**Background**
A marine survey institute works from one ship on sea floors down to 4500 m. It needs a remotely operated vehicle that flies there on the ship's umbilical, holds itself against a structure, does manual work, and brings samples and pictures back. Only one vehicle will be built a year. It is a premium product: a lost dive costs more than a better part.

**Goals**
- Work at 4500 m in seawater. Dry housings must pass a proof test at 1.25 times that pressure.
- Push at least 8 kN ahead and sideways, and at least 5.5 kN vertically, at standstill.
- Carry one dexterous arm for 68 kg and one holding arm for 181 kg, both reaching at least 1.35 m from their yaw axes.
- Offer a place for samples that the arms can fill.
- Float just clear of neutral, so that it rises if power is lost.
- Let the tool package under the vehicle be changed on deck.

**Constraints**
- Deck space: 4.5 m long, 2.3 m wide and 3.7 m high, with arms folded and the umbilical not counted.
- Mass in air: 5 t.
- The ship supplies 3000 V and 104 kW through a steel-armoured umbilical of 36 mm, which also holds the fibres and carries the vehicle.
- The lifting gear must bear twice the vehicle's weight with the umbilical leading 10° off the vertical.
- Stern corners and open sides get knocks of up to 5 kN from the ship's side.
- The maker is a small subsea workshop that welds frames and machines its own parts. It has no foundry and can't mill sculpted propellers.

**Design reasoning**

**What the depth and the hook ask**

Seawater at 4500 m presses with 1025 × 9.81 × 4500 = 45 MPa. Anything hollow must therefore be very thick, flooded, or full of oil at sea pressure. I flood the frame's box sections and the skid's, and keep air only where electronics need it.

The hook's case is 2 × 5000 × 9.81 = 98 kN. On a 10° lead that includes 17 kN sideways, at the top of a tall termination.

**Floating 5 t**

Air tanks lose at once. An aluminium sphere held to 160 MPa needs 1.5 × 45 / 160 = 42% of its volume in metal. That is about 1140 kg/m³, and it sinks. Syntactic foam of 545 kg/m³ lifts 480 kg per cubic metre. I buy two routed cores of 944 kg each and bed them in moulded shells above the frame. The heavy power units lie low in the bay, which keeps the vehicle upright. Two lead slabs of 136 kg under the floor set the trim, and are cut at the first dip.

**Oil or electricity for the thrusters**

Eight electric thrusters would each need a drive in a pressure housing, and the arms would still need oil. I choose one hydraulic system at 20 MPa. The ratings of two oil-filled 48 kW motors and an 8 kVA transformer add up to the 104 kW. A 45 cc pump at 3000 rpm asks 45 × 20 / 2π = 143 N·m of its motor's 154; the 71 cc pump has a power limiter. Together they could give about 279 L/min at full pressure; turning the limiter down to fit 104 kW takes some of that.

Two thrusters ahead and two across would need 4 kN each. Four at 45° add up to 2.83 times one unit's thrust in either direction, so 2.83 kN each is enough. With a 406 mm propeller in a nozzle that takes ideally 6.5 kW. A 56 cc motor gives 169 N·m, or 19.5 kW at 1100 rpm, so a third of it must become thrust. At relief pressure its 186 N·m puts 61 MPa of shear in the shaft's 25 mm seat, before the keyseat's effect. 316 stainless yields near 118 in shear, and the notch can double the stress: fatigue there must be worked out before release, and a stronger steel taken if need be.

Without a foundry, the blades are laser-cut plate, pressed to their twist and welded to turned hubs. The nozzles are rotationally moulded polyethylene. Such a nozzle strays, so I leave 5 mm at the tips and accept the lost thrust.

The four vertical units sit in wells in the floats. Upright at 730 mm from the middle, two of them would blow straight onto the outer cans, which reach 760 mm. I lean them 10°, which costs 1.5% of their thrust and sends the jets down the sides through holes in the deck and notches in the floor. The sills and a sliver of the cans remain in the way.

**From umbilical to frame**

The armour is potted in a tapered socket on a stainless column of 160 × 20 mm. At its foot, 17 kN × 1.50 m over 275 cm³ gives 93 MPa, and the direct pull adds 11. One cross beam under it would see 98 kN × 1.85 m / 4 over 170 cm³, or 267 MPa, too much for welded 6061. So a post takes the pull down from the deck, and two braces carry it to the ends of a lower beam: 67 kN in each brace, or 59 MPa at its flood holes. The upper beam keeps the side lead's moment, 14 kN·m each way or 82 MPa. Two fore-and-aft spines do the same in pitch.

Frame and skid are sawn 6061 box sections, floors and decks laser-cut 5052. At one a year, sawing, laser cutting and welding need no tooling beyond a jig.

**Dry electronics, wet valves**

Power supplies, computer and multiplexer need air. Their tube is 290 mm outside with a 36 mm wall, where 45 MPa gives an equivalent stress of 180 MPa and the proof test 225. Stainless 316 yields near 205; 6061 yields near 240 and would pit. Titanium grade 2 yields at 275. Rubber liners keep it off the aluminium saddles.

The thruster valves and their boards work in oil, in milled boxes with clear lids. That saves two more thick housings, but no component may hold air. Spring-loaded compensators and the reservoir keep the oil spaces slightly above sea pressure.

**Arms: where each joint is weakest**

Cylinders move yaw, shoulder, elbow and wrist bend, and locks in the valve packs hold the load. I place the levers so that they are long where the load is great.

- **Dexterous shoulder:** at full level reach with the wrist straight, 68 kg asks 0.92 kN·m, plus about 0.35 for the links. The 50/25 cylinder gives 2.05 there. With the upper arm upright it gives only 0.77, against 0.55 from the load, with the links' weight on top.
- **Elbow:** the load asks up to 0.61 kN·m before the links' weight. The cylinder gives at least 1.1 with the forearm level. It runs at 14 MPa, so a stall stays within what the roll bearings bear.
- **Wrist bend:** 256 N·m against 357 on its shortest lever.
- **Forearm roll:** 221 N·m with the wrist bent 60°, against 340. The wrist roll gives 205 N·m at the tool.
- **Grabber shoulder:** 2.3 kN·m from the load at the lower end of its range, against 3.4.
- **Grabber yaw:** a 10° heel asks 460 N·m, against 566. The dexterous arm has the same cylinder and a lighter load.
- **Boom:** 1.8 kN straight up, against 16.
- **Jaws:** 18.8 kN at the piston, which is at least 3.6 kN at each finger's tip and 2.1 at each claw's.

Roll joints run on opposed roller bearings of 125 kN static each. The dexterous arm's links are milled 6061, and the grabber's boom is cut from 6061 box and plate; the links' pivot pins, spindles, fingers and claws are hardened 420 stainless. Pan and tilt have 40 N·m each for a 4 kg camera carried close to both axes. The sample tray slides 400 mm on plastic guides, with 1.65 kN at 3 MPa.

I buy pumps, motors, cylinders, arm valve packs, bearings, lamps, cameras and connectors.

**Lines, building and service**

The pumps' pressure hoses have 25 mm bores, their suction hoses 38. Arm hoses cross the shoulders in slack loops, and a seven-way rotary union passes those for wrist and jaws through the forearm's roll. The 3000 V sockets accept no low-voltage plug.

The frame is welded first. Power units slide in from the bow, then come bulkheads, thrusters, arms, floats, termination and finally the skid. The horizontal thrusters' hangers are screwed from below, so they come off with the floats in place. The electronics rack draws out of the port side. Four M20 bolts and the tray's two hoses release the skid.

**Verdicts**

- **4500 m and proof test:** the tube has 225 MPa against 275. The lid, as a flat plate, sees 1.24 × 56.6 × (110 / 73)² = 159 at proof, which roughly doubles at its holes to 318: it must be thickened, or a finer calculation show that it yields only locally, before the test. Most bought housings are rated for 6000 m; ratings for the CTD probe and lid connectors must be confirmed.
- **Thrust:** estimated at 9.0 kN level and 6.4 kN vertical after jet losses; to be tested. All eight units at full thrust would ask about 394 L/min, so they can't run flat out together.
- **Payloads:** not yet shown. The least estimated margin, at the dexterous shoulder, is only 1.1; to be load-tested. First, seal friction, pressure losses and the boom's weight on the grabber's yaw must be added, and a larger cylinder fitted where one falls short. The claws' squeeze alone won't hold a smooth 181 kg load that hangs between them; it needs a handle that they can close round.
- **Reach:** met, 1.53 m and 1.51 m against 1.35.
- **Samples, skid change:** met by tray and bolts. With the tray out, the box's middle is √(820² + 760²) = 1118 mm from the dexterous arm's yaw axis; the grabber reaches only over the tray's front.
- **Flotation:** not shown; weight must be summed against displacement, thickened sections included. To be tested at the first dip.
- **Size:** met, 4.01 × 2.03 × 3.30 m to the tip of the radio whip, against 4.5 × 2.3 × 3.7.
- **Mass:** missed. With oil and hoses I estimate 5.7 t. At twice that weight the column sees 118 MPa and the upper beam about 94, close to what welded 6061 bears. I see no cheap way to shed 0.7 t: can the ship's deck and hoist take it, and the thicker sections that lifting may call for?
- **Lifting:** not yet shown, even at 5 t. Column, braces and lift beams hold under the loads worked out above, but I haven't worked out how the rails bend along the frame, or what weight they hang on the upper beam's ends. Both must be worked out for 2 × 5700 × 9.81 = 112 kN on the 10° lead, weak sections thickened at some cost in mass, and the frame proof-loaded on that lead to twice the finished vehicle's weight before its first lift. The model below has no thickened sections; this and the answer on mass hold up its release.
- **Power:** missed at full load. The ratings add up to 104 kW, but the motors' losses come on top. So I have the boost pump's limiter turned down on the bench, until the vehicle draws no more than 104 kW with both pumps loaded. The thrust must be tested at that setting.
- **Knocks:** met; at 5 kN side stanchions see 82 MPa, the frame's stern posts 26 and skid corner posts 25, against about 105 for welded 6061. The water sampler's bottles stand close together, on a circle of 150 mm between discs of 270. Discs of 310 mm, clear of the compensator beside them, would stand 23 mm proud of the side fender; these end 13 mm behind the line from fender to sill.
- **Cost:** not costed.

One more hazard stays open: the grabber can touch the float when fully raised and swung aside. It needs a stop, or angle sensors that limit its swing, before release; neither is in the model yet.

design.py (build123d, millimetres) builds the pieces and their assembly, and ends with product, the parts list, where each made piece names the folder of its shop programs. Its other words: bodies: what moves as one, the first standing still; joins: how the copies of a body hold; joints: a tree, each at 0 in the pose drawn; stops: copies that meet at the end of a range; loops: pins that close a linkage; cables: drawn only; order: each copy with the way it comes from, and how far; show: about six seconds of the product at work; yearly: how many are made in a year; spec: the ratings, loads, sizes and flows of such a product; drives: what moves each axis; tools: tool points with their payload; balances: it walks, flies, swims or balances; tolerances: datums, sizes and fits that matter, by piece. Part 1 of 7:

FILE: design.py
"""Haima, a 4500 m work-class ROV. x to starboard, y forward from the stern, z up from the skid's soles."""

import math
from functools import cache

from build123d import *


def sin(degrees):
    return math.sin(math.radians(degrees))


def cos(degrees):
    return math.cos(math.radians(degrees))


def polar(radius, degrees):
    return radius * cos(degrees), radius * sin(degrees)


def bolt_circle(diameter, count, start=45):
    return [polar(diameter / 2, start + 360 * k / count) for k in range(count)]


def corners(x, y):
    return [(x, y), (-x, y), (-x, -y), (x, -y)]


SIDES = (1, -1)  # starboard, port
PITCH = {4: 0.7, 5: 0.8, 6: 1, 8: 1.25, 10: 1.5, 12: 1.75, 16: 2, 20: 2.5}  # ISO metric coarse
FINE = {12: 1, 20: 1.5, 33: 2}  # ISO metric fine, for ports (ISO 9974): a ring under each hexagon seals on the machined face
SENSOR_PORT, PORT, MAIN_PORT = FINE
PORT_GRIP = {PORT: 13, MAIN_PORT: 18}  # an adapter's thread
CLEAR = {4: 4.5, 5: 5.5, 6: 6.6, 8: 9, 10: 11, 12: 13.5, 16: 17.5, 20: 22}  # ISO 273 clearance holes
CAP_HEAD = {4: (7, 3), 5: (8.5, 4), 6: (10, 5), 8: (13, 6), 10: (16, 8), 12: (18, 10), 16: (24, 14), 20: (30, 17)}  # ISO 4762: head, key
SUNK_HEAD = 22.4  # ISO 10642 M10
BROAD_WASHER = {8: (8.4, 24, 2), 10: (10.5, 30, 2.5)}  # ISO 7093, for cap screws that bear on plastic or lead
LEAD_IN = -0.8  # chamfer on seats, spigots and shaft ends
SEAT_GRIP, SMALL_GRIP = 0.02, 0.015  # interference of a bearing's rings; on a 30 mm journal (k5)
PIN_GRIP = 0.035  # s6 in H7: the arms' pins are shrunk in, and can't walk out under a reversing load
LOCK_NUT = {16: (24, 14.8, 19.6), 20: (30, 18, 24)}  # ISO 7040: flats, thread, height
FLOOD_D, FLOOD_IN = 13, 60  # every closed section floods through a hole near each end, or the sea would crush it
KEY_W, KEY_H, KEY_SEAT = 8, 7, 4  # DIN 6885, for shafts of 22 to 30 mm

# Frame: welded aluminium box sections (width, height, wall)
SKID_H, DECK_Z = 440, 1650  # underside and top of the frame
FRAME_X, STERN_Y, BOW_Y = 975, 25, 2980  # outer faces
LIFT_Y = 1700  # the umbilical, just ahead of the centre of gravity
RAIL, CORNER_POST, BOW_POST = (50, 120, 10), (80, 80, 10), (100, 200, 10)
LIFT_BEAM, BRACE, STANCHION = (120, 120, 12), (60, 60, 6), (50, 100, 8)
BASE_BEAM_YS, DECK_BEAM_YS = (740, 1345, 1550, 2010, 2690), (345, 670, 2630)  # under the cans and clear of the vertical jets, and on both sides of each main thruster
STANCHION_YS, STANCHION_H = (670, 2560), 500
BRACE_RUN, BRACE_RISE = 820, 880
PLATE_T = 10
LIFT_PAD, LIFT_BOLTS = (300, 40), bolt_circle(230, 8, 22.5)  # on the crossing of lift beam and spines
RAIL_X, POST_H = FRAME_X - RAIL[0] / 2, DECK_Z - SKID_H
BASE_Z, BELT_Z = SKID_H + RAIL[1] / 2, DECK_Z - RAIL[1] / 2  # middles of the lower and upper rails
FLOOR_Z, CEILING_Z = SKID_H + RAIL[1] + PLATE_T, DECK_Z - RAIL[1] - PLATE_T  # the bay lies between these
POST_DIAGONAL = CORNER_POST[0] * cos(45)  # the stern posts stand corner-on
RAIL_START = STERN_Y + POST_DIAGONAL + RAIL[0] / 2
RAIL_L = BOW_Y - BOW_POST[1] - RAIL_START
STERN_HALF = FRAME_X - POST_DIAGONAL - RAIL[0] / 2
BELT_HOLES, STERN_HOLES, POST_HOLES = (150, 750, 1350, 1950, 2550), (-800, 0, 800), (210, 880, 1155)
CHEEK_Y, CHEEK_ZS = 2930, (600, 900, 1190, 1490)
GUARD_HOLES = (355, 415)
LOCK_YS, SLEEVE_D = (330, 2400), 30  # the skid's bolts and their sleeves in the sills

# Thrusters: z along the shaft from the propeller's plane toward the motor. All eight share housing, shaft and bearings.
THRUSTER_X, THRUSTER_YS, THRUSTER_Z, THRUSTER_TOE = 620, (620, 2680), 1230, 45
LIFTER_X, LIFTER_YS, LIFTER_Z, LIFTER_TILT = 730, (1160, 2210), 1660, 10  # vertical units, as far out as the side rails allow
DECK_JET_D, FLOOR_JET_D = 350, 340  # each jet has an open lane down the side of the bay, with a hole in the deck and a notch in the floor
BIG_PROP, SMALL_PROP = (406, 8), (305, 6)
BLADES, HUB_D, HUB_HALF = 3, 80, 45
TIP_GAP = 5  # for a moulded throat that strays by 2, its screws' play and the welded blades
BLADE_ROWS = ((0.12, 46), (0.25, 41), (0.4, 33), (0.7, 21.5), (1.08, 14.5))  # radius over the tip's, blade angle: a pitch of 0.86 diameters
BLADE_ROOT, BLADE_SPREAD, BLADE_CORNER = 20, 0.55, 25  # half chord inside the hub, half chord at the tip over its radius, radius of the tip's corners
BIG_DUCT, SMALL_DUCT = (-80, 50), (-55, 45)  # outlet's z, width at the waist
INLET_Z, WAIST_Z, FLARE, DRAFT, DUCT_SKIN, DUCT_TAIL = 90, 58, 12, 1.5, 6, 20
RIVET_NUT, RIVET_THREAD = (11, 23), 9  # M8, as sold: 8 mm of thin shank behind the duct's skin folds into the bulb
SPIDER_T, STRUT_W, STRUT_ROOT, STRUT_BLEND = 20, 14, 24, 20  # a strut widens to its root: 52 MPa there at full thrust, of which the nozzle gives half
PROP_SEAT, JOURNAL, SHAFT_END = 25, 30, 255
PROP_BEARING, BEARING_ZS = (30, 62, 16), (100, 158)  # 7206, an opposed pair
PROP_SHIM = (50, 61.8, 1)  # it sets the pair's end play
PROP_SEAL, SEAL_LIP = (30, 47, 7), 3  # seals go in from the oil side, so that its pressure holds them against a lip
NOSE_D, NOSE_Z, BODY_D, FLANGE_D, FLANGE_Z, MOTOR_Z = 80, 50, 124, 170, 175, 190
WHEEL, WHEEL_Z, WHEEL_TEETH = (36, 56, 8), 138, 7  # speed wheel: bore, outside, thickness; its sensor's port lies behind the spider's screw holes
KEY_ZS, KEY_L = (0, 225), 50
SHAFT_NOSE, SPINNER_SCREW_Z = -75, -102  # a screw of another pitch locks the nut at any angle, as the propellers run both ways
SPOT_FACE = (24, 1.5)  # the speed sensor seals on it
SPIDER_SCREWS, MOTOR_SCREWS = bolt_circle(102, 4, 0), bolt_circle(146, 4)
BIG_MOTOR, SMALL_MOTOR = (120, 150), (104, 120)  # 56 and 23 cc: diameter, length
BIG_RPM, SMALL_RPM = 1100, 1600  # at full thrust
MOTOR_FLANGE_T, HANGER_T, HANGER_SPAN = 16, 20, 150
STAY_X, STAY_W, STAY_Z = 105, 34, 255  # two stays point at the shaft's level and take the thrust end on; their tops along the shaft
HANGER_EAR = (125, -32)  # they butt on the back of two ears: how far these reach out and down
HANGER_FOOT_T, FOOT_HOLES = 20, [(s * x, -z) for x, z in ((120, 130), (70, 250)) for s in SIDES]  # screwed from below
HANGER_PAD = (275, 20, 25)  # between two deck beams: side, thickness, how far it reaches past the propeller's middle
DRAINS, DRAIN_HOSE = [(0, 24), (0, -24)], 16  # case drains on a motor's back; 10 mm bore
WEDGE_Y, WEDGE_W, WEDGE_T, WEDGE_HOLES = 225, 90, 20, (-25, 25)

# Power units, transformer and electronics: cans of one diameter in strapped cradles, z along the axis
CAN_D, CAN_Z, CASE_L, CASE_WALL, CASE_SEAT, STATOR_SEAT, SPIGOT_L = 290, 770, 620, 20, 262, 260, 28
BELL_T, BELL_L, BELL_D = 35, 135, 220
CASE_SCREWS, BELL_PORTS = bolt_circle(276, 6, 0), [(-55, 80), (55, 80)]
CORD, GROOVE_W, GROOVE_DEPTH = 3.5, 4.8, 2.7  # O-ring and its groove
MOTOR_BEARING = (50, 110, 27)  # circlips hold all four rings: the 6310 locates the shaft at the pump, and in the NU 310 at the tail it floats 1.9 either way, where 0.6 is needed
BEARING_FACE, BEARING_FLOOR = 17, -20  # in a bell, from the case's end: a bearing's inner face, and the floor, 3 behind the shaft's end
SHAFT_CLIP, BORE_CLIP = (47, 2, 5.1, 6.9, 2.5), (116.4, 2.8, 8.8, 11, 3.1)  # DIN 471 50 x 2 and ANSI B27.7 110 x 2.8: groove, thickness, width, lug, plier hole
CLIP_PLAY, CLIP_LAND = 0.15, 7  # a groove is so much wider than its ring; the journal runs on so far past its bearing
CORE_Z, CORE_L, ROTOR_D, ROTOR_BORE, STUB_D = 120, 380, 150, 60, 30
ROTOR_SHRINK = 0.08  # the rotor is shrunk on its shaft
STATOR_SHRINK = 0.3  # the case goes on at 150 C, and grips the stator up to 100 C
CORE_SCREW, CORE_SCREW_TURNS, CORE_SPOT, CORE_POCKET = (12, 25), (-45, 45), (20, 1), (12.2, 11)  # two sealed screws in the case's upper side key the core: their spot faces, and the pockets for their tips
BONDED_SEAL = (12.7, 18, 1.5)
OIL_FLUTES, FLUTE_D, TOROID_BORE = bolt_circle(STATOR_SEAT, 4, 0), 30, 70  # oil and air pass from end to end of each can
MAIN_PUMP, BOOST_PUMP = (101.6, 146, 12, 200), (127, 181, 16, 235)  # SAE B and SAE C: pilot, bolt spacing, bolt, length
PUMP_FLANGE_T = 20
HPU_X, HPU_Y, OUTER_X, TRANSFORMER_Y, RESERVOIR_Y = 270, 1040, 615, 1950, 1000
BOTTLE_X, BOTTLE_Y, BOTTLE_Z, BOTTLE_CRADLE_XS = -530, 2005, 1100, (-450, 90)  # the bottle lies athwartships over the pumps, and its rack draws out of the open port side
BOTTLE_L, BOTTLE_WALL, BOTTLE_SEAT, LID_T = 700, 36, 220, 45
LINER_T, LINER_W = 3, 50  # rubber under each strap keeps the titanium off the aluminium cradles
LINED_D = CAN_D + 2 * LINER_T
BOTTLE_SCREWS, BOTTLE_PORTS = bolt_circle(266, 6, 0), [(x, y) for y in (5, 65) for x in (-60, 0, 60)]
BOTTLE_VENTS = [(-88, -20), (88, -20)]  # relief valve; plug for the vacuum test, which also vents the bottle before it is opened
RACK_Y, RACK_T, RACK_W, RACK_L, RACK_SCREWS = -24, 10, 130, 600, [(-40, -66), (40, -66)]
RACK_RING, RING_SCREWS = (CAN_D - 2 * BOTTLE_WALL - 0.8, 10), [(x, RACK_Y - RACK_T / 2) for x in (-50, 50)]  # it carries the rack's far end in the tube
FAN, FAN_Y, FAN_HOLES = (60, 25), -68, corners(25, 25)  # it drives the air under the rack and along the sea-cooled wall
MODULES = ((50, 170, 95), (230, 110, 50), (350, 120, 70), (480, 110, 100))  # start, length, height
HPU_CRADLE_YS, TANK_CRADLE_YS, TRANSFORMER_CRADLE_YS = (1150, 1550), (1060, 1480), (2010, 2520)
CRADLE_T, CRADLE_LAND, STRAP_T, STRAP_W, STRAP_HOLE, STRAP_GAP = 20, 50, 5, 40, 30, 1.5
MAIN_HOSE, SUCTION_HOSE = 38, 50  # bores of 25 and 38
TANK_PORTS = [(-60, -40), (60, -40), (-60, 60), (60, 60)]  # return and suction
TANK_DRAIN_ZS = range(160, 441, 40)  # along its top, between the straps
FILTERS, FILTER_TURNS = [(410, 440), (230, 470)], (0, -45)  # the inner one is turned, so that its hose passes the valve pack
COMPENSATORS = [(560, 1080), (560, 1290), (560, 1500), (700, 1330), (-500, 2340), (-640, 2340)]  # four aft and two forward, beside the jets
POT_H, POT_TAILS = 330, [(-30, 0), (30, 0)]
FOOT_SCREWS, FOOT_T = [(0, -80), (0, 80)], 12
STERN_TUBE, STERN_TUBE_X, STERN_TUBE_Y, STERN_TUBE_Z = (210, 12, 1370), -560, 205, 805  # diameter, wall, length
STERN_CRADLE_XS = (-320, 335, 540)
CAP_VENTS = bolt_circle(166, 2, 0)  # air leaves at the top and water at the bottom
CAP_NECK = (70, 70)  # diameter, length
KICK_SPAN, KICK_Z, KICK_PLATE, BAR_Z, STERN_BAR = (-520, 820), 640, (20, 120), 720, (20, 25)

# Valve packs and junction boxes: x across, y up, z from the bulkhead to the clear lid
BULKHEADS_AT, BULKHEAD_W, BULKHEAD_T, BULKHEAD_FLANGE = ((50, 850), (0, 2330)), 440, 8, 90
BULKHEAD_SHIM = (10.5, 30, 6)  # a bulkhead slides in under the deck with this much room, and is then packed
PACK_Y, BOX_Y = -60, 335  # over the bulkhead's middle
BOX, BOX_WALL, BOX_DEPTH, MANIFOLD_T, BASE_T, WINDOW_T = (400, 220), 26, 104, 100, 30, 12
BOX_CORD, BOX_GROOVE, SEAL_LAND = 2.5, (3, 2), 4.25  # O-ring, width and depth of its groove, the groove's middle from the inside
BOX_SCREWS, BOX_MOUNTS = corners(187, 97) + corners(62, 97), corners(180, 70)
LID_SCREWS = corners(187, 27.5)  # short ones along the lid's ends, between the connectors
BOX_PORT_YS = (-55, 0, 55)
OIL_PORT_X, GLAND_Y = 125, 45  # bleed plug in the roof, fill and drain coupling in the floor, the compensator's hose beside that; the umbilical's gland
SHELL, POWER_SHELL = (32, 55), (40, 70)  # diameter and length of a connector: no other plug fits a 3.3 kV socket
VALVES = [(44 * (k - 3.5), 0) for k in range(8)]  # lying level; the even ones deliver downward, the odd ones upward
VALVE_PAIRS = ((0, 2), (1, 3), (4, 6), (5, 7))  # ahead and astern of one thruster, on one amplifier
WORK_Z, WORK_D, GALLERIES, GALLERY_D = 17, 14, ((-19, 46), (19, 76)), 24  # drillings of the manifold; y and z of pressure and tank
CAVITY, CAVITY_LEAD = ((18.5, 64), (17, 36), (15.5, 7)), 0.6  # diameter and floor of each step: a valve's seal meets only its own reamed land
REAM_STOCK, REAM_SHORT = 0.3, 0.5  # a reamer stops short of the drilled floor
ANNULUS, ANNULUS_ZS = (24, 12), (46, 74)  # ring grooves open pressure and tank to a valve however it is turned: 89 mm2, or 0.12 MPa at 62 L/min
VALVE_SEAL_ZS, CAVITY_TAP = (59, 30), 16
BOARD, BOARD_HOLE, BOARD_HOLES, STANDOFF_L = (240, 110, 1.6), 4.3, corners(113, 48) + corners(38, 48), 70
TERMINAL_XS, TERMINAL_Y, TERMINAL_PITCH = (-88, -63, 63, 88), 48, 5.08
STRIP, STRIP_YS, STRIP_SCREWS = (256, 50, 35), (38, -38), [(-140, 0), (140, 0)]  # two rows of terminals in a junction box, wired from the front
EARTH_STUD, BOND_X, EARTH_WASHER, EARTH_LUG = (-162, 0), -85, (6.4, 11, 0.7), (12, 1, 24)  # on bare spots inside and out; a lug's width, thickness and reach
FRAME_EARTHS = [(-100, 610), (150, 2490)]  # under the deck
LEAK_PROBE, LEAK_PROBE_AT = (10, 25), (17, -72)  # at the bottom of the pack, where water would gather
ARM_PACKS_AT, ARM_PACK = [(200, 2830), (-200, 2830)], (240, 200, 160)
ARM_PACK_SCREWS = corners(135, 75)
# Hard lines on the starboard side
PIPE, PIPE_XS, PIPE_Y, PIPE_ZS, UNION_HALF = (20, 2.5), (778, 820, 862, 904), 935, (1060, 1370), 18
UNION_FLATS, PIPE_DROPS = 36, (0, 45, 0, 45)  # ISO 8434-1, 20 S; neighbours are staggered, to give a spanner room
PIPE_POST, PIPE_POST_X, PIPE_CLAMP, PIPE_SEAT = (40, 40, 8), 841, (40, 40), 19.9
PIPE_CLAMP_ZS = [z - drop + s * (UNION_HALF + PIPE_CLAMP[1] / 2) for z, drop, s in zip(PIPE_ZS, PIPE_DROPS, SIDES)]  # the inner unions bear on the clamps

# Arms: a seven-function arm to starboard and a five-function grabber to port, on like bases.
# A link's own x runs along it, y is up and z lies along its pins.
ARM_X, ARM_Y = 600, 3050
SHOULDER_POSE, ELBOW_POSE, GRABBER_POSE = 85, 130, 60  # stowed: over the level, folded from straight, over the level
SHOULDER_RANGE, ELBOW_RANGE, GRABBER_RANGE, BOOM_TRAVEL = (-30, 90), (55, 175), (-15, 90), 305
BASE_PLATE_T, BASE_GAP = 20, 130
BASE_BOLTS, BASE_DOWELS, BASE_DOWEL = [(-55, -145), (140, -145), (-5, -310), (140, -310)], [(-20, -230), (140, -230)], (20, 40)  # the dowels carry the side load from the plates into the block
BASE_FRONT, BASE_BACK, BASE_SIDE, BASE_POCKET, BASE_POCKET_R = -120, -360, 168, ((20, 108), (-311, -160)), 12  # a closed block round the yaw cylinder joins the plates
BASE_WINDOW = (22, 106), (12, 108)  # in its front wall, across and up; narrower than the pocket, so that it runs out in the pocket's corners
YAW_ANCHOR, YAW_LEVER, LEVER_T, EYE_GAP, EYE_PIN_L = (70, -330), 85, 25, 25, 75  # both of that cylinder's eyes lie in forks, on pins in double shear
EYE_SLOT = (24, 45)  # the floor and the end of the fork in the yoke's lever
PIVOT_D, BUSH_D, EYE_PIN, SMALL_PIN, TONGUE_W, FORK_GAP, HUB_R = 25, 30, 20, 16, 78, 30, 32
BUSH_FLANGE, BUSH_BORE = (38, 0.8), 25.05  # as bored; pressing closes it by 0.03
BOSS_TAP = 26  # for the 22 mm thread of an eye's screw
PIVOT_SHANK, PIN_RELIEF = PIVOT_D - 0.04, (24.4, 2.5)  # ground; the wheel runs out in a groove under the head
PIN_HEAD, PIN_FLOAT, KEEPER_R = (54, 8), 0.3, 20  # a pin's nut bears on its shoulder, clear of the fork; a screw through its head keeps it from turning
ARM_ANODE, BASE_ANODE_AT, UPPER_ANODE_AT, FOREARM_ANODE_AT, CHEEK_ANODE_AT = (36, 12), (-25, -185), (340, 20), (140, -28), (345, 10)
SHOULDER, CRANK_R, SHOULDER_CRANK, ELBOW_CRANK = (135, 60), 70, 120, 25  # the shoulder pin from the yaw axis; the cranks' angles
UPPER_ARM, UPPER_ARM_RISE, ELBOW = (150, 100, 10), 40, (625, 80)  # box section, its middle over the shoulder pin; the elbow pin
LIFT_ANCHOR, ELBOW_ANCHOR = (335, 74), (290, 7)
FOREARM_OFFSET, BRACKET_FACE, BRACKET_T = 165, -30, 32
FOREARM, FOREARM_L, END_PLATE_T, WRIST_ANCHOR, WRIST_CRANK = (110, 66, 10), 382, 15, (137, 15), 50  # from the roll spindle's face
KNUCKLE_W, KNUCKLE_GAP, KNUCKLE_FACE, KNUCKLE_T = 44, 22, 75, 18
ROLL_D, ROLL_L, ROLL_CAP_T, SPINDLE_L = 136, 130, 14, 134
ROLL_BEARING, ROLL_BEARING_ZS, ROLL_SEAL = (75, 105, 19), (62, 97), (75, 95, 10)  # NCF 2915, an opposed pair of 125 kN static each
ROLL_STUB, STEM_D, UNION_BOSS = 30, 16, (40, 56)  # a rotary union's stem passes through the hollow spindle and runs in the motor's cap
UNION_PITCH, CLOCK_PIN, CLOCK_PIN_AT = 9, (5, 6), (0, 16)  # from one of its ring grooves to the next; the pin that turns it
NIPPLE, NIPPLE_PITCH, PORT_PAD = (11, 10), 15, 70  # hose tails M8 x 1: flats, height; a cap's port face from its axis
UNION_PORTS = [(0, 0), *bolt_circle(2 * NIPPLE_PITCH, 6, 0)]  # the case drain, and six work lines
ROLL_CORD, ROLL_GROOVE = 2.5, (3.4, 2)  # O-rings of the motors and cartridges: width and depth of their grooves
ROLL_SCREWS, SPINDLE_SCREWS = corners(29.5, 53), [*corners(15, 26), (0, 30), (0, -30)]
SPINDLE_DOWEL, SPINDLE_DOWELS, DOWEL_DEPTH = (8, 24), [(30, 0), (-30, 0)], 12  # they centre forearm or jaws and carry the torque
JAW_BORE, JAW_FLOOR, PISTON_D, PISTON_T, PISTON_ROD = 46, 76, 40, 11, 20
JAW_PIVOT, JAW_PIN_X, JAW_W, JAW_BODY_W, JAW_BASE_T, JAW_PIVOT_D, JAW_PIN_D = (70, 42), 53, 60, 86, 22, 12, 12
FINGER_L, FINGER_OPEN, CLAW_L, CLAW_OPEN = 110, 24, 190, 44  # they open 97 and 284 mm
BOOM, BOOM_LINER, INNER_BOOM, BOOM_DROP = (100, 80, 5), (89, 69, 4), (80, 60, 5), -60  # 1 mm of play at each step, for extrusions that stray by 0.5
BOOM_SPAN, INNER_SPAN, BOOM_ANCHOR, CHEEK_T = (75, 610), (130, 644), 100, 10
# Cylinders: bore, rod, closed length, stroke, pin, width of the back eye and of the rod's eye
YAW_RAM, LIFT_RAM, GRAB_RAM = (32, 16, 256, 150, 20, 24, 24), (50, 25, 275, 124, 20, 78, 28), (70, 28, 277, 109, 20, 78, 28)  # the grabber has no sensors: its stroke ends where its range does
WRIST_RAM, BOOM_RAM = (35, 16, 200, 90, 16, 44, 20), (32, 18, 430, BOOM_TRAVEL, 16, 59.5, 48)
RAM_BACK, RAM_NOSE, RAM_PISTON = 30, 36, 20
ELBOW_MPA = 14  # its station's pressure, which keeps a stall within what bracket and roll bearings bear

# Pan and tilt unit, under the bow
PAN_Y, TILT_DROP, TILT_SIDE = 2850, 150, 186
ACTUATOR, ACTUATOR_FLANGE, OUTPUT_T = (90, 122), (116, 12), 14
ACTUATOR_SCREWS, OUTPUT_SCREWS = corners(46, 46), [(0, -20), (0, 20)]
PAN_BRACKET_T, CAMERA_BRACKET_T, CAMERA_SIDE = 8, 8, 75
# Lamps and instruments, each on a stud under a swivel foot: body diameter, length, height of its axis
LAMP, CAMERA, SMALL_CAMERA = (90, 130, 75), (100, 260, 62), (60, 140, 70)
SADDLE, SADDLE_SCREWS = (36, 64), [(0, -20), (0, 20)]  # in place of a stud, the main camera has a saddle with two tapped holes
STUD_D, STUD_L = 8, 8
LIGHT_BAR, LIGHT_BARS_AT, BAR_PLATE_T = (50, 50, 8), ((3520, 2045), (3490, 2240)), 12
BAR_DIPS = (65, 0)  # the lower bar looks down on tray and jaws, the upper one ahead
BAR_HOLES, BAR_SCREWS = (-640, -320, 0, 320, 640), [(-45, 0), (45, 0)]
STERN_LAMP_AT = (-740, 230)
ALTIMETER_AT, CTD_AT, ANODES_AT = (0, 1170), (-200, 420), [(-540, 330), (760, 400), (-835, 2720), (840, 2720)]
# Water sampler, at the floor's starboard edge, behind the line from side fender to sill
SAMPLER_AT, SAMPLER_POST, SAMPLER_D, SAMPLER_BAND, SAMPLER_DISC_T = (830, 1505), (50, 50, 5), 270, (236, 3, 110), 10
SAMPLER_POST_H, SAMPLER_BOTTLES, SAMPLER_SCREWS = 107, bolt_circle(150, 6, 0), bolt_circle(250, 6, 30)
SAMPLER_RELEASE = (56, 250, 40)  # it fires the bottles one by one
# Lead under the aft floor trims the vehicle level and just afloat; it comes off as tools go on
TRIM, TRIM_X, TRIM_Y, TRIM_SCREWS = (480, 440, 57), 460, 995, corners(140, 180)
GUARD, GUARD_X = (20, 110), 790

# Tool skid with its sample tray
SKID_BAR, TAPPED_BAR, SKID_L = (50, 50, 5), (50, 50, 8), 4000
SKID_SHIM, LUG_SLOT = (22, 44, 4), 32  # the lugs rise between the sills with this much room a side, and are then packed; their holes are slots
SKID_X, SKID_CORNER = 770, RAIL_X - SKID_SHIM[2]  # runners and rails lie inboard of the vertical jets; only the transom is as wide as the frame
TRANSOM_Y = STERN_Y + SKID_BAR[0] / 2
SKID_POST_YS, SKID_TOP_YS, SKID_FLOOR_YS = (BASE_BEAM_YS[0], LIFT_Y, 2955), (*LOCK_YS, LIFT_Y, 2955), (1300, 2438)  # the posts stand under the frame's beams
GUIDE_YS, GUIDE_X, GUIDE, GUIDE_SLOT = (2955, 3465, 3975), 460, (60, 40), (22, 6.6)
NOSE_RUN, NOSE_RISE = 500, 305
LUG, LUG_Z = (80, 150, 15), 390
BUMPER, BUMPER_X, BUMPER_Z, BUMPER_SCREWS = (25, 100), (810, 1000), 250, [(0, -28), (0, 28)]
TRAY_Y, TRAY_Z, TRAY_W, TRAY_T, TRAY_WALL, TRAY_TRAVEL = 2990, 67, 900, 6, 100, 400
TRAY_RAM, TRAY_LUG, TRAY_BOSS_H, TRAY_MPA = (32, 18, 520, TRAY_TRAVEL, 20, 24, 24), (60, 20), 55, 3
CRATE, CRATE_AT = (320, 400, 240), (-220, 420)

# Buoyancy: two shells, open at the seam, each round a core of bonded syntactic blocks; z from the deck
FOAM_X, FOAM_YS, FOAM_H, SEAM = 972, (20, 3150), 950, 10
STERN_R, BOW_R, SHOULDER_R = 450, 200, 110
FOAM_WALL, FOAM_ROOF = 35, 100
GLUE_LINE, FOAM_PAD, FOAM_PADS = 5, 100, [(y, z) for y in (600, 1700, 2800) for z in (400, 700)]  # a core is so much smaller all round; it is lowered onto its pads in the upturned shell, and syntactic paste fills the gap
ARCH_W, ARCH_SPRING, ARCH_NECK, ARCH_H, ARCH_X = 510, 360, (175, 460), 545, 450
SMALL_ARCH = (390, 300, 235, 700)  # y, width, height, how far in
WELL_X, WELL_D = 655, 410  # over each vertical thruster
JOINT = (8, 6)  # width and depth of the seams between blocks: amidships, and on both sides of the block over each tall arch
LIFT_WELL, TROUGH_R, TROUGH_DEPTH = (260, (1380, 1890)), 150, 85
TIE_RODS, TIE_HOLE, TIE_WASHER, TIE_RECESS = [(x, y) for x in (330, 780) for y in (755, 2550)], 24, (22, 90, 8), (96, 45)
INSERT = (18, 30)
# Fenders of black polyethylene: thickness, width
BELT, CORNER_FENDER, RUB_STRIP = (25, 120), (25, 110), (30, 120)
BELT_END, RUB_YS, RUB_Z, RUB_HOLES = 2750, (660, 2660), 2390, (-850, -280, 280, 850)
CHEEK = [(2880, 440, 20), (3040, 440, 20), (3040, 1780, 120), (3500, 1885, 60), (3640, 2080, 80), (3600, 2300, 50), (2755, 2300, 180), (2755, 1520, 30), (2880, 1400, 60)]
CHEEK_SLOTS, CHEEK_SLOT, CHEEK_SLOT_Z = (3170, 3260, 3350, 3440), (220, 40), 2050
# Lift column and umbilical termination
# Sized for twice the vehicle's weight on a lead of 10 degrees: 106 MPa at the column's foot, 77 in the spigot at its mouth, 62 at the screws, 108 in the socket's neck
COLUMN, COLUMN_TOP, COLUMN_FLANGE_D, COLUMN_FLANGE_T = (160, 20), 2450, 280, 40  # in the well
SOCKET_D, SOCKET_TOP, SOCKET_BORE, CONE, CONE_SEAT, UMBILICAL_D, UMBILICAL_TOP = 110, 3000, 38, (256, 230), 80, 36, 4100
SOCKET_SPIGOT, POT = (126, 260), (70, 180)  # the column is bored for the spigot; the armour's wires are broomed and potted in a taper five diameters long
SPIGOT_PLAY, SOCKET_SHOULDER, TRUNNION_TAP = 0.2, (140, 12, 45), 27  # the shoulder's diameter and height, and where it has run out into the neck
SOCKET_FOOT = COLUMN_TOP - SOCKET_SPIGOT[1]
CORE_WINDOW, CORE_WINDOW_Z, TRUNNION_Z, TRUNNION_HOLE = (110, 28), 2070, 2330, 20.5
COLLAR, COLLAR_Z, COLLAR_SCREWS = (270, 160), 2675, [(85, 40), (85, 120)]
# Guard rail and beacons
RAIL_TUBE, RAIL_BEND, TOP_RAIL_XS, TOP_RAIL_YS, TOP_RAIL_H = (42, 3), 85, (50, 650), (1950, 2900), 225
FOOT_BAR_T, FOOT_BAR_SCREWS, BEACON_XS = 8, (140, 415), (250, 335, 500, 570)

LEAD, BEND = 4.5, 8  # a hose's straight run out of its port, and its bends' radius where there is room, in diameters
ARM_HOSE, LANE, LANE_PITCH, LOOP_Z = 7, 85, 7.5, 930  # the arms' hoses lie side by side, so far from a link's middle


UP = (Align.CENTER, Align.CENTER, Align.MIN)
DOWN = (Align.CENTER, Align.CENTER, Align.MAX)


def top(z):
    return Plane.XY.offset(z)


def under(z):
    return Plane((0, 0, z), x_dir=(1, 0, 0), z_dir=(0, 0, -1))


def facing(origin, normal):
    """A face whose first axis is x, or y if the face looks along x."""
    return Plane(origin, x_dir=(0, 1, 0) if abs(normal[0]) > 0.99 else (1, 0, 0), z_dir=normal)


def lie(origin, x_dir, y_dir):
    return Plane(origin, x_dir=x_dir, z_dir=Vector(x_dir).cross(Vector(y_dir))).location


def seats(face, points):
    """Where screws, studs and fittings bear on a face; their shanks go into it."""
    return [face.location * Pos(*p) for p in points]


def on(places, spots):
    return [place * spot for place in places for spot in spots]


def each(piece, places):
    return [place * piece for place in places]


def on_washers(places, size=8):
    return on(places, [Pos(0, 0, BROAD_WASHER[size][2])])


def plan(places):
    return [(round(p.position.X, 2), round(p.position.Y, 2)) for p in places]


def outline(points, plane=Plane.XY):
    """A closed sketch. A third number at a corner is its radius, or its chamfer if negative."""
    turning = sum(a[0] * b[1] - b[0] * a[1] for a, b in zip(points, points[1:] + points[:1]))
    with BuildSketch(plane) as sketch:
        with BuildLine():
            Polyline(*[p[:2] for p in (points if turning > 0 else points[::-1])], close=True)
        make_face()
        for u, v, *size in points:
            if size:
                corner = sketch.vertices().sort_by_distance((u, v, 0))[0]
                fillet(corner, size[0]) if size[0] > 0 else chamfer(corner, -size[0])
    return sketch.sketch


def turned(points, mode=Mode.ADD):
    """Revolves (diameter, z) points about z."""
    revolve(outline([(d / 2, *rest) for d, *rest in points], Plane.XZ), Axis.Z, mode=mode)


def block(x, y, z, mode=Mode.ADD):
    with Locations((x[0], y[0], z[0])):
        Box(x[1] - x[0], y[1] - y[0], z[1] - z[0], align=Align.MIN, mode=mode)


def boss(d, height, points=((0, 0),), face=Plane.XY):
    with Locations(face), Locations(*points):
        Cylinder(d / 2, height, align=UP)


def drill(d, depth, points=((0, 0),), face=Plane.XY):
    with Locations(face), Locations(*points):
        Cylinder(d / 2, depth, align=DOWN, mode=Mode.SUBTRACT)


def tap(size, depth, points=((0, 0),), face=Plane.XY):
    """Blind threads, drilled three pitches deeper."""
    drill(size, depth, points, face)
    drill(round(size - PITCH[size] + 0.01, 1), depth + 3 * PITCH[size], points, face)


def port(size, depth, face):
    """A fine thread at the mouth of a drilling."""
    drill(size, depth, face=face)
    drill(size - FINE[size], depth + 3 * FINE[size], face=face)


def sawn(section, start, end, mitres=(0, 0)):
    """A length of stock along x: (width, height) or (width, height, wall)."""
    w, h, *wall = section
    a, b = (math.tan(math.radians(m)) * w / 2 for m in mitres)
    extrude(outline([(start - a, -w / 2), (end - b, -w / 2), (end + b, w / 2), (start + a, w / 2)]), h / 2, both=True)
    if wall:
        block((start - 2 * w, end + 2 * w), (wall[0] - w / 2, w / 2 - wall[0]), (wall[0] - h / 2, h / 2 - wall[0]), Mode.SUBTRACT)


def flooded(section, start, end, mitres=(0, 0), inset=FLOOD_IN):
    sawn(section, start, end, mitres)
    drill(FLOOD_D, section[1], [(start + inset, 0), (end - inset, 0)], top(section[1] / 2))


def folds(path, thick):
    """For each corner (x, z, inner radius) of a bent strip's middle line: where the bend starts and ends, its centre, its angle and radius."""
    out = []
    for a, (x, z, radius), b in zip(path, path[1:-1], path[2:]):
        corner = Vector(x, z)
        before, after = (corner - Vector(*a[:2])).normalized(), (Vector(*b[:2]) - corner).normalized()
        angle = math.degrees(math.atan2(before.cross(after).Z, before.dot(after)))
        back = (radius + thick / 2) * math.tan(math.radians(abs(angle) / 2))
        start = corner - before * back
        out.append((start, corner + after * back, start + Vector(-before.Y, before.X) * math.copysign(radius + thick / 2, angle), angle, radius))
    return out


def bent(path, thick, width):
    """A strip that is bent about y."""
    bends = folds(path, thick)
    ends = [Vector(*path[0]), *(p for b in bends for p in b[:2]), Vector(*path[-1])]
    with BuildSketch(Plane.XZ) as strip:
        with BuildLine() as middle:
            for a, b in zip(ends[::2], ends[1::2]):
                if (b - a).length > 0.01:
                    Line(a, b)
            for start, end, _, angle, radius in bends:
                RadiusArc(start, end, -math.copysign(radius + thick / 2, angle))
        trace(middle.line, thick)
    extrude(strip.sketch, width / 2, both=True)


def keyseat(shaft_d, middle, length):
    extrude(key_place(shaft_d, middle) * slot(length, KEY_W), KEY_H, mode=Mode.SUBTRACT)


def keyway(bore_d, z0, z1):
    block((0, bore_d / 2 + KEY_H - KEY_SEAT + 0.3), (-KEY_W / 2, KEY_W / 2), (z0, z1), Mode.SUBTRACT)


def key_place(shaft_d, middle):
    return Plane((shaft_d / 2 - KEY_SEAT, 0, middle), x_dir=(0, 0, 1), z_dir=(1, 0, 0)).location


@cache
def slot(length, width):
    with BuildSketch() as sketch:
        SlotOverall(length, width)
    return sketch.sketch


@cache
def hexagon(across_flats):
    with BuildSketch() as sketch:
        RegularPolygon(across_flats / 2, 6, major_radius=False)
    return sketch.sketch


# ---------------------------------------------------------------- standard parts


@cache
def make_cap_screw(size, length):
    head, key = CAP_HEAD[size]
    with BuildPart() as screw:
        boss(head, size)
        boss(size, length, face=under(0))
        extrude(top(size / 2) * hexagon(key), size / 2, mode=Mode.SUBTRACT)
    return screw.part


@cache
def make_sunk_screw(length):
    with BuildPart() as screw:
        turned([(0, 0), (SUNK_HEAD, 0), (10, 5 - SUNK_HEAD / 2), (10, -length), (0, -length)])
        extrude(hexagon(6), -4, mode=Mode.SUBTRACT)
    return screw.part


@cache
def make_nut(size):
    flats, thread, height = LOCK_NUT[size]
    with BuildPart() as nut:
        extrude(hexagon(flats), thread)
        boss(flats * 0.9, height)
        drill(size, height, face=top(height))
    return nut.part


@cache
def make_ring(bore, outside, width):
    """Bearing rings, seals, bushes and washers."""
    with BuildPart() as ring:
        turned([(bore, 0), (outside, 0), (outside, width), (bore, width)])
    return ring.part


def make_inner_ring(bearing):
    bore, outside, width = bearing
    return make_ring(bore, bore + (outside - bore) * 0.3, width)


def make_outer_ring(bearing):
    bore, outside, width = bearing
    return make_ring(bore + (outside - bore) * 0.3 + 0.2, outside, width)


@cache
def make_o_ring(bore, cord):
    with BuildPart() as ring:
        Torus((bore + cord) / 2, cord / 2)
    return ring.part


@cache
def make_key(length):
    with BuildPart() as key:
        extrude(slot(length, KEY_W), KEY_H)
    return key.part


@cache
def make_fitting(size=PORT):
    """Hose adapter: M20 x 1.5 to JIC 10, or M33 x 2 to JIC 16."""
    flats, bore = {PORT: (27, 12.3), MAIN_PORT: (41, 23)}[size]
    with BuildPart() as fitting:
        boss(size, PORT_GRIP[size], face=under(0))
        extrude(hexagon(flats), 10)
        boss(size + 2, 32)
        drill(bore, 32 + PORT_GRIP[size], face=top(32))
    return fitting.part


@cache
def make_connector(shell=SHELL, size=PORT):
    """Bulkhead connector with its keyed plug and locking sleeve."""
    d, length = shell
    with BuildPart() as connector:
        boss(size, 16, face=under(0))
        extrude(hexagon(size + 7), 8)
        turned([(0, 8), (d, 8, -2), (d, length - 17, -2), (d - 10, length - 17), (d - 14, length), (0, length)])
    return connector.part


@cache
def make_plug(size=PORT, cap=None):
    """A port's plug; with a cap (diameter, height), a valve or a coupling."""
    with BuildPart() as plug:
        boss(size, 13, face=under(0))
        extrude(hexagon(size + 7), 8)
        if cap:
            turned([(0, 8), (cap[0], 8), (cap[0], cap[1], -1.5), (0, cap[1])])
    return plug.part


def circlip(clip, way):
    """Sprung into its groove; it stands out of that outward (1) or inward (-1), and thins toward its lugs."""
    groove, thick, width, lug, hole = clip
    eyes = [polar(groove / 2 + way * (lug - hole), 10 * s - 90) for s in SIDES]
    with BuildPart() as ring:
        with BuildSketch() as flat:
            Circle(groove / 2 + 2 * lug)
            with Locations((0, way * 0.2 * width)):
                Circle(groove / 2 + way * 0.8 * width, mode=Mode.INTERSECT if way > 0 else Mode.SUBTRACT)
            with Locations(*eyes):
                Circle(hole * 1.1)
                Circle(hole / 2, mode=Mode.SUBTRACT)
            Circle(groove / 2, mode=Mode.SUBTRACT if way > 0 else Mode.INTERSECT)
            Rectangle(2 * (eyes[0][0] - hole), groove, align=(Align.CENTER, Align.MAX), mode=Mode.SUBTRACT)
        extrude(flat.sketch, thick)
    return ring.part


@cache
def make_earth_lug():
    width, thick, reach = EARTH_LUG
    with BuildPart() as lug:
        extrude(Pos(reach / 2 - width / 2, 0) * slot(reach, width), thick)
        boss(7, reach / 2, face=facing((reach / 2, 0, 3.5), (1, 0, 0)))
        drill(EARTH_WASHER[0], thick, face=top(thick))
    return lug.part


@cache
def make_dowel(d, length, grip=PIN_GRIP):
    """Ground oversize, for a reamed hole."""
    with BuildPart() as dowel:
        turned([(0, 0), (d + grip, 0, -d / 10), (d + grip, length, -d / 10), (0, length)])
    return dowel.part


# ---------------------------------------------------------------- frame


def outer_wall(section):
    return facing((0, -section[0] / 2, 0), (0, -1, 0))


def make_side_rail():
    with BuildPart() as rail:
        flooded(RAIL, 0, RAIL_L, (45, 0))
        drill(10, RAIL[2], [(x, 0) for x in BELT_HOLES], outer_wall(RAIL))
    return rail.part


def make_sill():
    with BuildPart() as sill:
        flooded(RAIL, 0, RAIL_L, (45, 0))
        drill(SLEEVE_D, RAIL[0], [(y - RAIL_START, 0) for y in LOCK_YS], outer_wall(RAIL))
    return sill.part


def make_sill_sleeve():
    """Its welds fill the chamfers and are dressed flush."""
    with BuildPart() as sleeve:
        turned([(CLEAR[20], 0), (SLEEVE_D - 0.1, 0, -2.5), (SLEEVE_D - 0.1, RAIL[0], -2.5), (CLEAR[20], RAIL[0])])
    return sleeve.part


def make_stern_rail():
    with BuildPart() as rail:
        flooded(RAIL, -STERN_HALF, STERN_HALF, (45, -45))
        drill(10, RAIL[2], [(x, 0) for x in STERN_HOLES], outer_wall(RAIL))
    return rail.part


def make_bow_rail():
    with BuildPart() as rail:
        flooded(RAIL, BOW_POST[0] - FRAME_X, FRAME_X - BOW_POST[0])
    return rail.part


def make_cross_beam():
    with BuildPart() as beam:
        flooded(RAIL, RAIL[0] - FRAME_X, FRAME_X - RAIL[0])
    return beam.part


def make_lift_beam():
    with BuildPart() as beam:
        flooded(LIFT_BEAM, RAIL[0] - FRAME_X, FRAME_X - RAIL[0])
    return beam.part


SPINES = ((DECK_BEAM_YS[1] + RAIL[0] / 2, LIFT_Y - LIFT_BEAM[0] / 2), (LIFT_Y + LIFT_BEAM[0] / 2, DECK_BEAM_YS[2] - RAIL[0] / 2))


def spine(span):
    """It takes the lift column's pitching moment to a deck beam."""
    with BuildPart() as beam:
        flooded(LIFT_BEAM, 0, span[1] - span[0])
    return beam.part


def make_aft_spine():
    return spine(SPINES[0])


def make_fore_spine():
    return spine(SPINES[1])


def make_king_post():
    with BuildPart() as post:
        flooded(LIFT_BEAM, 0, POST_H - 2 * RAIL[1])
    return post.part


BRACE_SLOPE = math.degrees(math.atan2(BRACE_RISE, BRACE_RUN))


def make_brace():
    with BuildPart() as brace:
        flooded(BRACE, 0, math.hypot(BRACE_RUN, BRACE_RISE), (-BRACE_SLOPE, 90 - BRACE_SLOPE))
    return brace.part


def make_corner_post():
    with BuildPart() as post:
        sawn(CORNER_POST, 0, POST_H)
        drill(10, CORNER_POST[2], [(x, 0) for x in POST_HOLES], outer_wall(CORNER_POST))
    return post.part


def make_bow_post():
    with BuildPart() as post:
        sawn(BOW_POST, -POST_H / 2, POST_H / 2)
        drill(10, BOW_POST[2], [(z - SKID_H - POST_H / 2, CHEEK_Y - BOW_Y + BOW_POST[1] / 2) for z in CHEEK_ZS], outer_wall(BOW_POST))
    return post.part


def make_stanchion():
    with BuildPart() as post:
        flooded(STANCHION, 0, STANCHION_H)
    return post.part


def make_guard_stanchion():
    with BuildPart() as post:
        flooded(STANCHION, 0, STANCHION_H)
        drill(8, STANCHION[2], [(x, 0) for x in GUARD_HOLES], top(STANCHION[1] / 2))
    return post.part


def make_lift_pad():
    size, thick = LIFT_PAD
    with BuildPart() as pad:
        extrude(outline([(x, y, 20) for x, y in corners(size / 2, size / 2)]), thick)
        drill(20, thick, LIFT_BOLTS, top(thick))
    return pad.part


def pierced(shape, holes, windows):
    """A floor or deck plate: the holes that fall on it, and the drain windows that stay clear of them."""
    box = shape.bounding_box()
    mine = [(d, p) for d, points in holes for p in points if box.min.Y < p[1] < box.max.Y]
    with BuildPart() as plate:
        extrude(shape, PLATE_T, dir=(0, 0, 1))
        for size in sorted({d for d, _ in mine}):
            drill(size, PLATE_T, [p for d, p in mine if d == size], top(PLATE_T))
        for x, y, w, h in windows:
            if all(abs(u - x) > (w + d) / 2 + 18 or abs(v - y) > (h + d) / 2 + 18 for d, (u, v) in mine):
                extrude(outline([(x + u, y + v, 25) for u, v in corners(w / 2, h / 2)]), PLATE_T, dir=(0, 0, 1), mode=Mode.SUBTRACT)
    return plate.part


def window_grid(ys, xs=(-810, -630, -450, -270, -90, 90, 270, 450, 630, 810), length=190):
    return [(x, y, 130, length) for x in xs for y in ys]


def make_aft_floor():
    x, y = FRAME_X - RAIL[0] - 10, LIFT_Y - LIFT_BEAM[0] / 2 - 40
    shape = outline([(110 - x, STERN_Y + 15), (x - 110, STERN_Y + 15), (x, 160), (x, y, 20), (-x, y, 20), (-x, 160)])
    return pierced(shape, FLOOR_HOLES, window_grid((580,), length=200) + window_grid((950, 1245), length=140))


def make_fore_floor():
    x, y = FRAME_X - RAIL[0] - 10, BOW_Y - BOW_POST[1] - 15
    shape = outline([(-x, LIFT_Y + 105, 20), (x, LIFT_Y + 105, 20), (x, y, 20), (x - 55, y, 10), (x - 55, BOW_Y - 10, 20), (55 - x, BOW_Y - 10, 20), (55 - x, y, 10), (-x, y, 20)])
    return pierced(shape, FLOOR_HOLES, window_grid((1900, 2130, 2470), (-360, -180, 0, 180, 360), 150) + window_grid((2130, 2400), (-610, 610), 150))


DECK_WINDOW_XS = [s * x for s in SIDES for x in (135, 305, 475, 645, 815)]


def make_aft_deck():
    x, y = FRAME_X - RAIL[0] + 20, LIFT_Y - LIFT_BEAM[0] / 2 - 20
    shape = outline([(140 - x, STERN_Y + 30), (x - 140, STERN_Y + 30), (x, 200), (x, y, 20), (-x, y, 20), (-x, 200)])
    return pierced(shape, DECK_HOLES, window_grid((200, 1030, 1260, 1490), DECK_WINDOW_XS) + window_grid((510,), (-830, -230, -75, 75, 230, 830)))


def make_fore_deck():
    x, y = FRAME_X - RAIL[0] + 20, BOW_Y - BOW_POST[1] - 15
    shape = outline([(-x, LIFT_Y + 80, 20), (x, LIFT_Y + 80, 20), (x, y, 20), (x - 85, y, 10), (x - 85, BOW_Y - 30, 20), (85 - x, BOW_Y - 30, 20), (85 - x, y, 10), (-x, y, 20)])
    return pierced(shape, DECK_HOLES, window_grid((1910, 2140, 2450), DECK_WINDOW_XS))


# ---------------------------------------------------------------- thrusters


def twisted(prop, corners_at):
    """A loft along a blade. `corners_at` gives a section from its half chord, the chord's rise and half the plate's height."""
    tip, thick, sections = prop[0] / 2, prop[1], []
    with BuildPart() as body:
        for r, angle in BLADE_ROWS:
            half = tip * (0.2 + 0.45 * r)
            sections.append(outline(corners_at(half, half * sin(angle) / cos(angle), thick / 2 / cos(angle)), Plane.YZ.offset(r * tip)))
        loft(sections)
    return body.part


def blade(prop):
    """A Kaplan blade, pressed from plate and welded to the hub."""
    tip = prop[0] / 2
    with BuildSketch() as shape:
        add(outline([(BLADE_ROOT, -BLADE_ROOT), (tip, -BLADE_SPREAD * tip), (tip, BLADE_SPREAD * tip), (BLADE_ROOT, BLADE_ROOT)]))
        Circle(tip, mode=Mode.INTERSECT)
        fillet([v for v in shape.vertices() if v.X > HUB_D and abs(v.Y) > 1], BLADE_CORNER)
        Circle(HUB_D / 2, mode=Mode.SUBTRACT)
    with BuildPart() as plate:
        add(twisted(prop, lambda c, rise, t: [(-c, -rise - t), (c, rise - t), (c, rise + t), (-c, t - rise)]))
        extrude(shape.sketch, 2 * HUB_HALF, both=True, mode=Mode.INTERSECT)
    return plate.part


def make_large_blade():
    return blade(BIG_PROP)


def make_small_blade():
    return blade(SMALL_PROP)

def make_propeller_hub():
    with BuildPart() as hub:
        turned([(PROP_SEAT, -HUB_HALF), (HUB_D, -HUB_HALF, -2), (HUB_D, HUB_HALF, -2), (PROP_SEAT, HUB_HALF, LEAD_IN)])
        keyway(PROP_SEAT, -HUB_HALF, HUB_HALF)
    return hub.part


def duct_screws(prop, form, start=0):
    return bolt_circle(prop[0] + 2 * TIP_GAP + FLARE + form[1] - 3, 4, start)


def duct_section(prop, form):
    """A Kort nozzle: a bell mouth with a flat land for the struts, a throat that opens by its draft, and a tapering back."""
    throat, (outlet, width) = prop[0] / 2 + TIP_GAP, form
    opened = throat + (WAIST_Z - outlet) * sin(DRAFT)
    return outline([(throat, WAIST_Z), (throat + 0.6, WAIST_Z + 12, 40), (throat + FLARE, INLET_Z, 8), (throat + width - 3, INLET_Z, 8), (throat + width, WAIST_Z), (opened + DUCT_TAIL, outlet, 8), (opened, outlet, 8)], Plane.XZ)


def duct(prop, form):
    """A hollow moulding that floods through four holes in its land."""
    section = duct_section(prop, form)
    hollow = offset(section, -DUCT_SKIN, mode=Mode.PRIVATE)
    with BuildPart() as nozzle:
        revolve(section, Axis.Z)
        revolve(hollow, Axis.Z, mode=Mode.SUBTRACT)
        drill(RIVET_NUT[0], DUCT_SKIN + 3, duct_screws(prop, form) + duct_screws(prop, form, 45), top(INLET_Z))
    return nozzle.part


def make_rivet_nut():
    with BuildPart() as nut:
        boss(*RIVET_NUT, face=under(0))
        drill(8, RIVET_NUT[1])
        drill(CLEAR[8], RIVET_NUT[1] - RIVET_THREAD)
    return nut.part


def make_large_duct():
    return duct(BIG_PROP, BIG_DUCT)


def make_small_duct():
    return duct(SMALL_PROP, SMALL_DUCT)


def spider(ends, feet):
    hub, reach = BODY_D / 2, ends[0][0]
    strut = outline([(hub - 5, -STRUT_ROOT / 2), (reach, -STRUT_W / 2), (reach, STRUT_W / 2), (hub - 5, STRUT_ROOT / 2)])
    with BuildPart() as struts:
        with BuildSketch() as web:
            Circle(hub)
            with PolarLocations(0, 4):
                add(strut)
            if feet:
                Rectangle(2.5 * STRUT_W, 2 * WEDGE_Y)
                with Locations((0, WEDGE_Y), (0, -WEDGE_Y)):
                    RectangleRounded(WEDGE_W, WEDGE_T + 10, 6)
            fillet([v for v in web.vertices() if abs(math.hypot(v.X, v.Y) - hub) < 0.01], STRUT_BLEND)
            with Locations(*ends):
                Circle(13)
            Circle(NOSE_D / 2 + 0.25, mode=Mode.SUBTRACT)
        extrude(web.sketch, SPIDER_T)
        drill(CLEAR[8], SPIDER_T, ends + SPIDER_SCREWS + feet, top(SPIDER_T))
    return struts.part


WEDGE_SCREWS = [(x, s * WEDGE_Y) for s in SIDES for x in WEDGE_HOLES]


def make_large_spider():
    return spider(duct_screws(BIG_PROP, BIG_DUCT), [])


def make_small_spider():
    return spider(duct_screws(SMALL_PROP, SMALL_DUCT), WEDGE_SCREWS)


SENSOR_FACE = facing((0, BODY_D / 2 - SPOT_FACE[1], WHEEL_Z + WHEEL[2] / 2), (0, 1, 0))


def make_thruster_housing():
    shoulder, seat, seal = INLET_Z + SPIDER_T, PROP_BEARING[1] - SEAT_GRIP, NOSE_Z + SEAL_LIP
    with BuildPart() as housing:
        turned([(JOURNAL + 6, NOSE_Z), (NOSE_D, NOSE_Z, -5), (NOSE_D, shoulder), (BODY_D, shoulder, LEAD_IN), (BODY_D, FLANGE_Z), (FLANGE_D, FLANGE_Z, LEAD_IN), (FLANGE_D, MOTOR_Z, LEAD_IN),
                (seat, MOTOR_Z, LEAD_IN), (seat, BEARING_ZS[0]), (PROP_BEARING[1] - 8, BEARING_ZS[0]), (PROP_BEARING[1] - 8, seal + 10), (PROP_SEAL[1], seal + 10, LEAD_IN), (PROP_SEAL[1], seal), (JOURNAL + 6, seal)])
        tap(8, 17, SPIDER_SCREWS, under(shoulder))
        drill(CLEAR[10], MOTOR_Z - FLANGE_Z, MOTOR_SCREWS, top(MOTOR_Z))
        drill(*SPOT_FACE, face=SENSOR_FACE.offset(SPOT_FACE[1]))
        drill(SENSOR_PORT, BODY_D / 2 - 5, face=SENSOR_FACE)
    return housing.part


def make_thruster_shaft():
    front, back, journal = BEARING_ZS[0] + PROP_BEARING[2], BEARING_ZS[1], JOURNAL + SMALL_GRIP
    with BuildPart() as shaft:
        turned([(0, SHAFT_NOSE), (20, SHAFT_NOSE, -1.5), (20, 6 - HUB_HALF - 8), (16, 6 - HUB_HALF - 8), (16, 3 - HUB_HALF), (PROP_SEAT - 0.02, 3 - HUB_HALF, LEAD_IN), (PROP_SEAT - 0.02, HUB_HALF), (journal, HUB_HALF, LEAD_IN), (journal, front),
                (WHEEL[0], front), (WHEEL[0], WHEEL_Z - 7), (42, WHEEL_Z - 7), (42, WHEEL_Z), (WHEEL[0] - 0.05, WHEEL_Z), (WHEEL[0] - 0.05, back, LEAD_IN), (journal, back), (journal, MOTOR_Z, LEAD_IN),
                (PROP_SEAT + 0.02, MOTOR_Z), (PROP_SEAT + 0.02, SHAFT_END, LEAD_IN), (0, SHAFT_END)])
        for z in KEY_ZS:
            keyseat(PROP_SEAT, z, KEY_L)
        tap(8, 16, face=under(SHAFT_NOSE))
    return shaft.part


def make_speed_wheel():
    bore, outside, thick = WHEEL
    with BuildPart() as wheel:
        with BuildSketch():
            Circle(outside / 2)
            with PolarLocations(outside / 2, WHEEL_TEETH):
                Rectangle(9, 12, mode=Mode.SUBTRACT)
            Circle(bore / 2, mode=Mode.SUBTRACT)
        extrude(amount=thick)
    return wheel.part


def make_spinner():
    """The propeller's nut, with two holes for a hook spanner."""
    seat = SPINNER_SCREW_Z + HUB_HALF
    with BuildPart() as nut:
        turned([(20, 0, -1), (HUB_D - 4, 0, LEAD_IN), (HUB_D - 4, -18, 30), (30, -66, 10), (15, -66), (15, seat), (CLEAR[8], seat), (CLEAR[8], -44), (17.5, -44), (17.5, -36), (20, -36)])
        for s in SIDES:
            drill(8, 12, face=facing((0, s * (HUB_D / 2 - 2), -7), (0, s, 0)))
    return nut.part


def motor_case(size, drains):
    """Fixed-displacement axial-piston motor, sold as a kit for the customer's own long shaft."""
    (d, length), nose = size, BEARING_ZS[1] + PROP_BEARING[2] + PROP_SHIM[2] - MOTOR_Z
    with BuildPart() as case:
        extrude(outline([(x, y, 14) for x, y in corners(66, 66)]), MOTOR_FLANGE_T)
        turned([(0, nose), (PROP_BEARING[1] - 0.04, nose, LEAD_IN), (PROP_BEARING[1] - 0.04, 0), (d, 0), (d, length - 45), (d - 14, length - 38), (d - 14, length, 10), (0, length)])
        for x in (-22, 22):
            extrude(Pos(x, 0, length) * hexagon(24), 12)
        boss(16, 26, [(-22, 0), (22, 0)], top(length))
        boss(DRAIN_HOSE + 2, 20, drains, top(length))
        drill(PROP_BEARING[1] - 8, 30, face=top(10))
        drill(82, 66, face=top(72))
        drill(CLEAR[10], MOTOR_FLANGE_T, MOTOR_SCREWS, top(MOTOR_FLANGE_T))
    return case.part


def make_motor_barrel():
    with BuildPart() as barrel:
        turned([(PROP_SEAT, 7), (81, 7), (81, 71), (PROP_SEAT, 71)])
        keyway(PROP_SEAT, 7, 71)
        drill(16, 45, bolt_circle(56, 7, 26), under(7))
    return barrel.part


def make_speed_sensor():
    with BuildPart() as sensor:
        boss(SENSOR_PORT, BODY_D / 2 - SPOT_FACE[1] - WHEEL[1] / 2 - 1.5, face=under(0))
        extrude(hexagon(17), 8)
        boss(13, 26)
    return sensor.part


HANGER_H = CEILING_Z - HANGER_FOOT_T - THRUSTER_Z
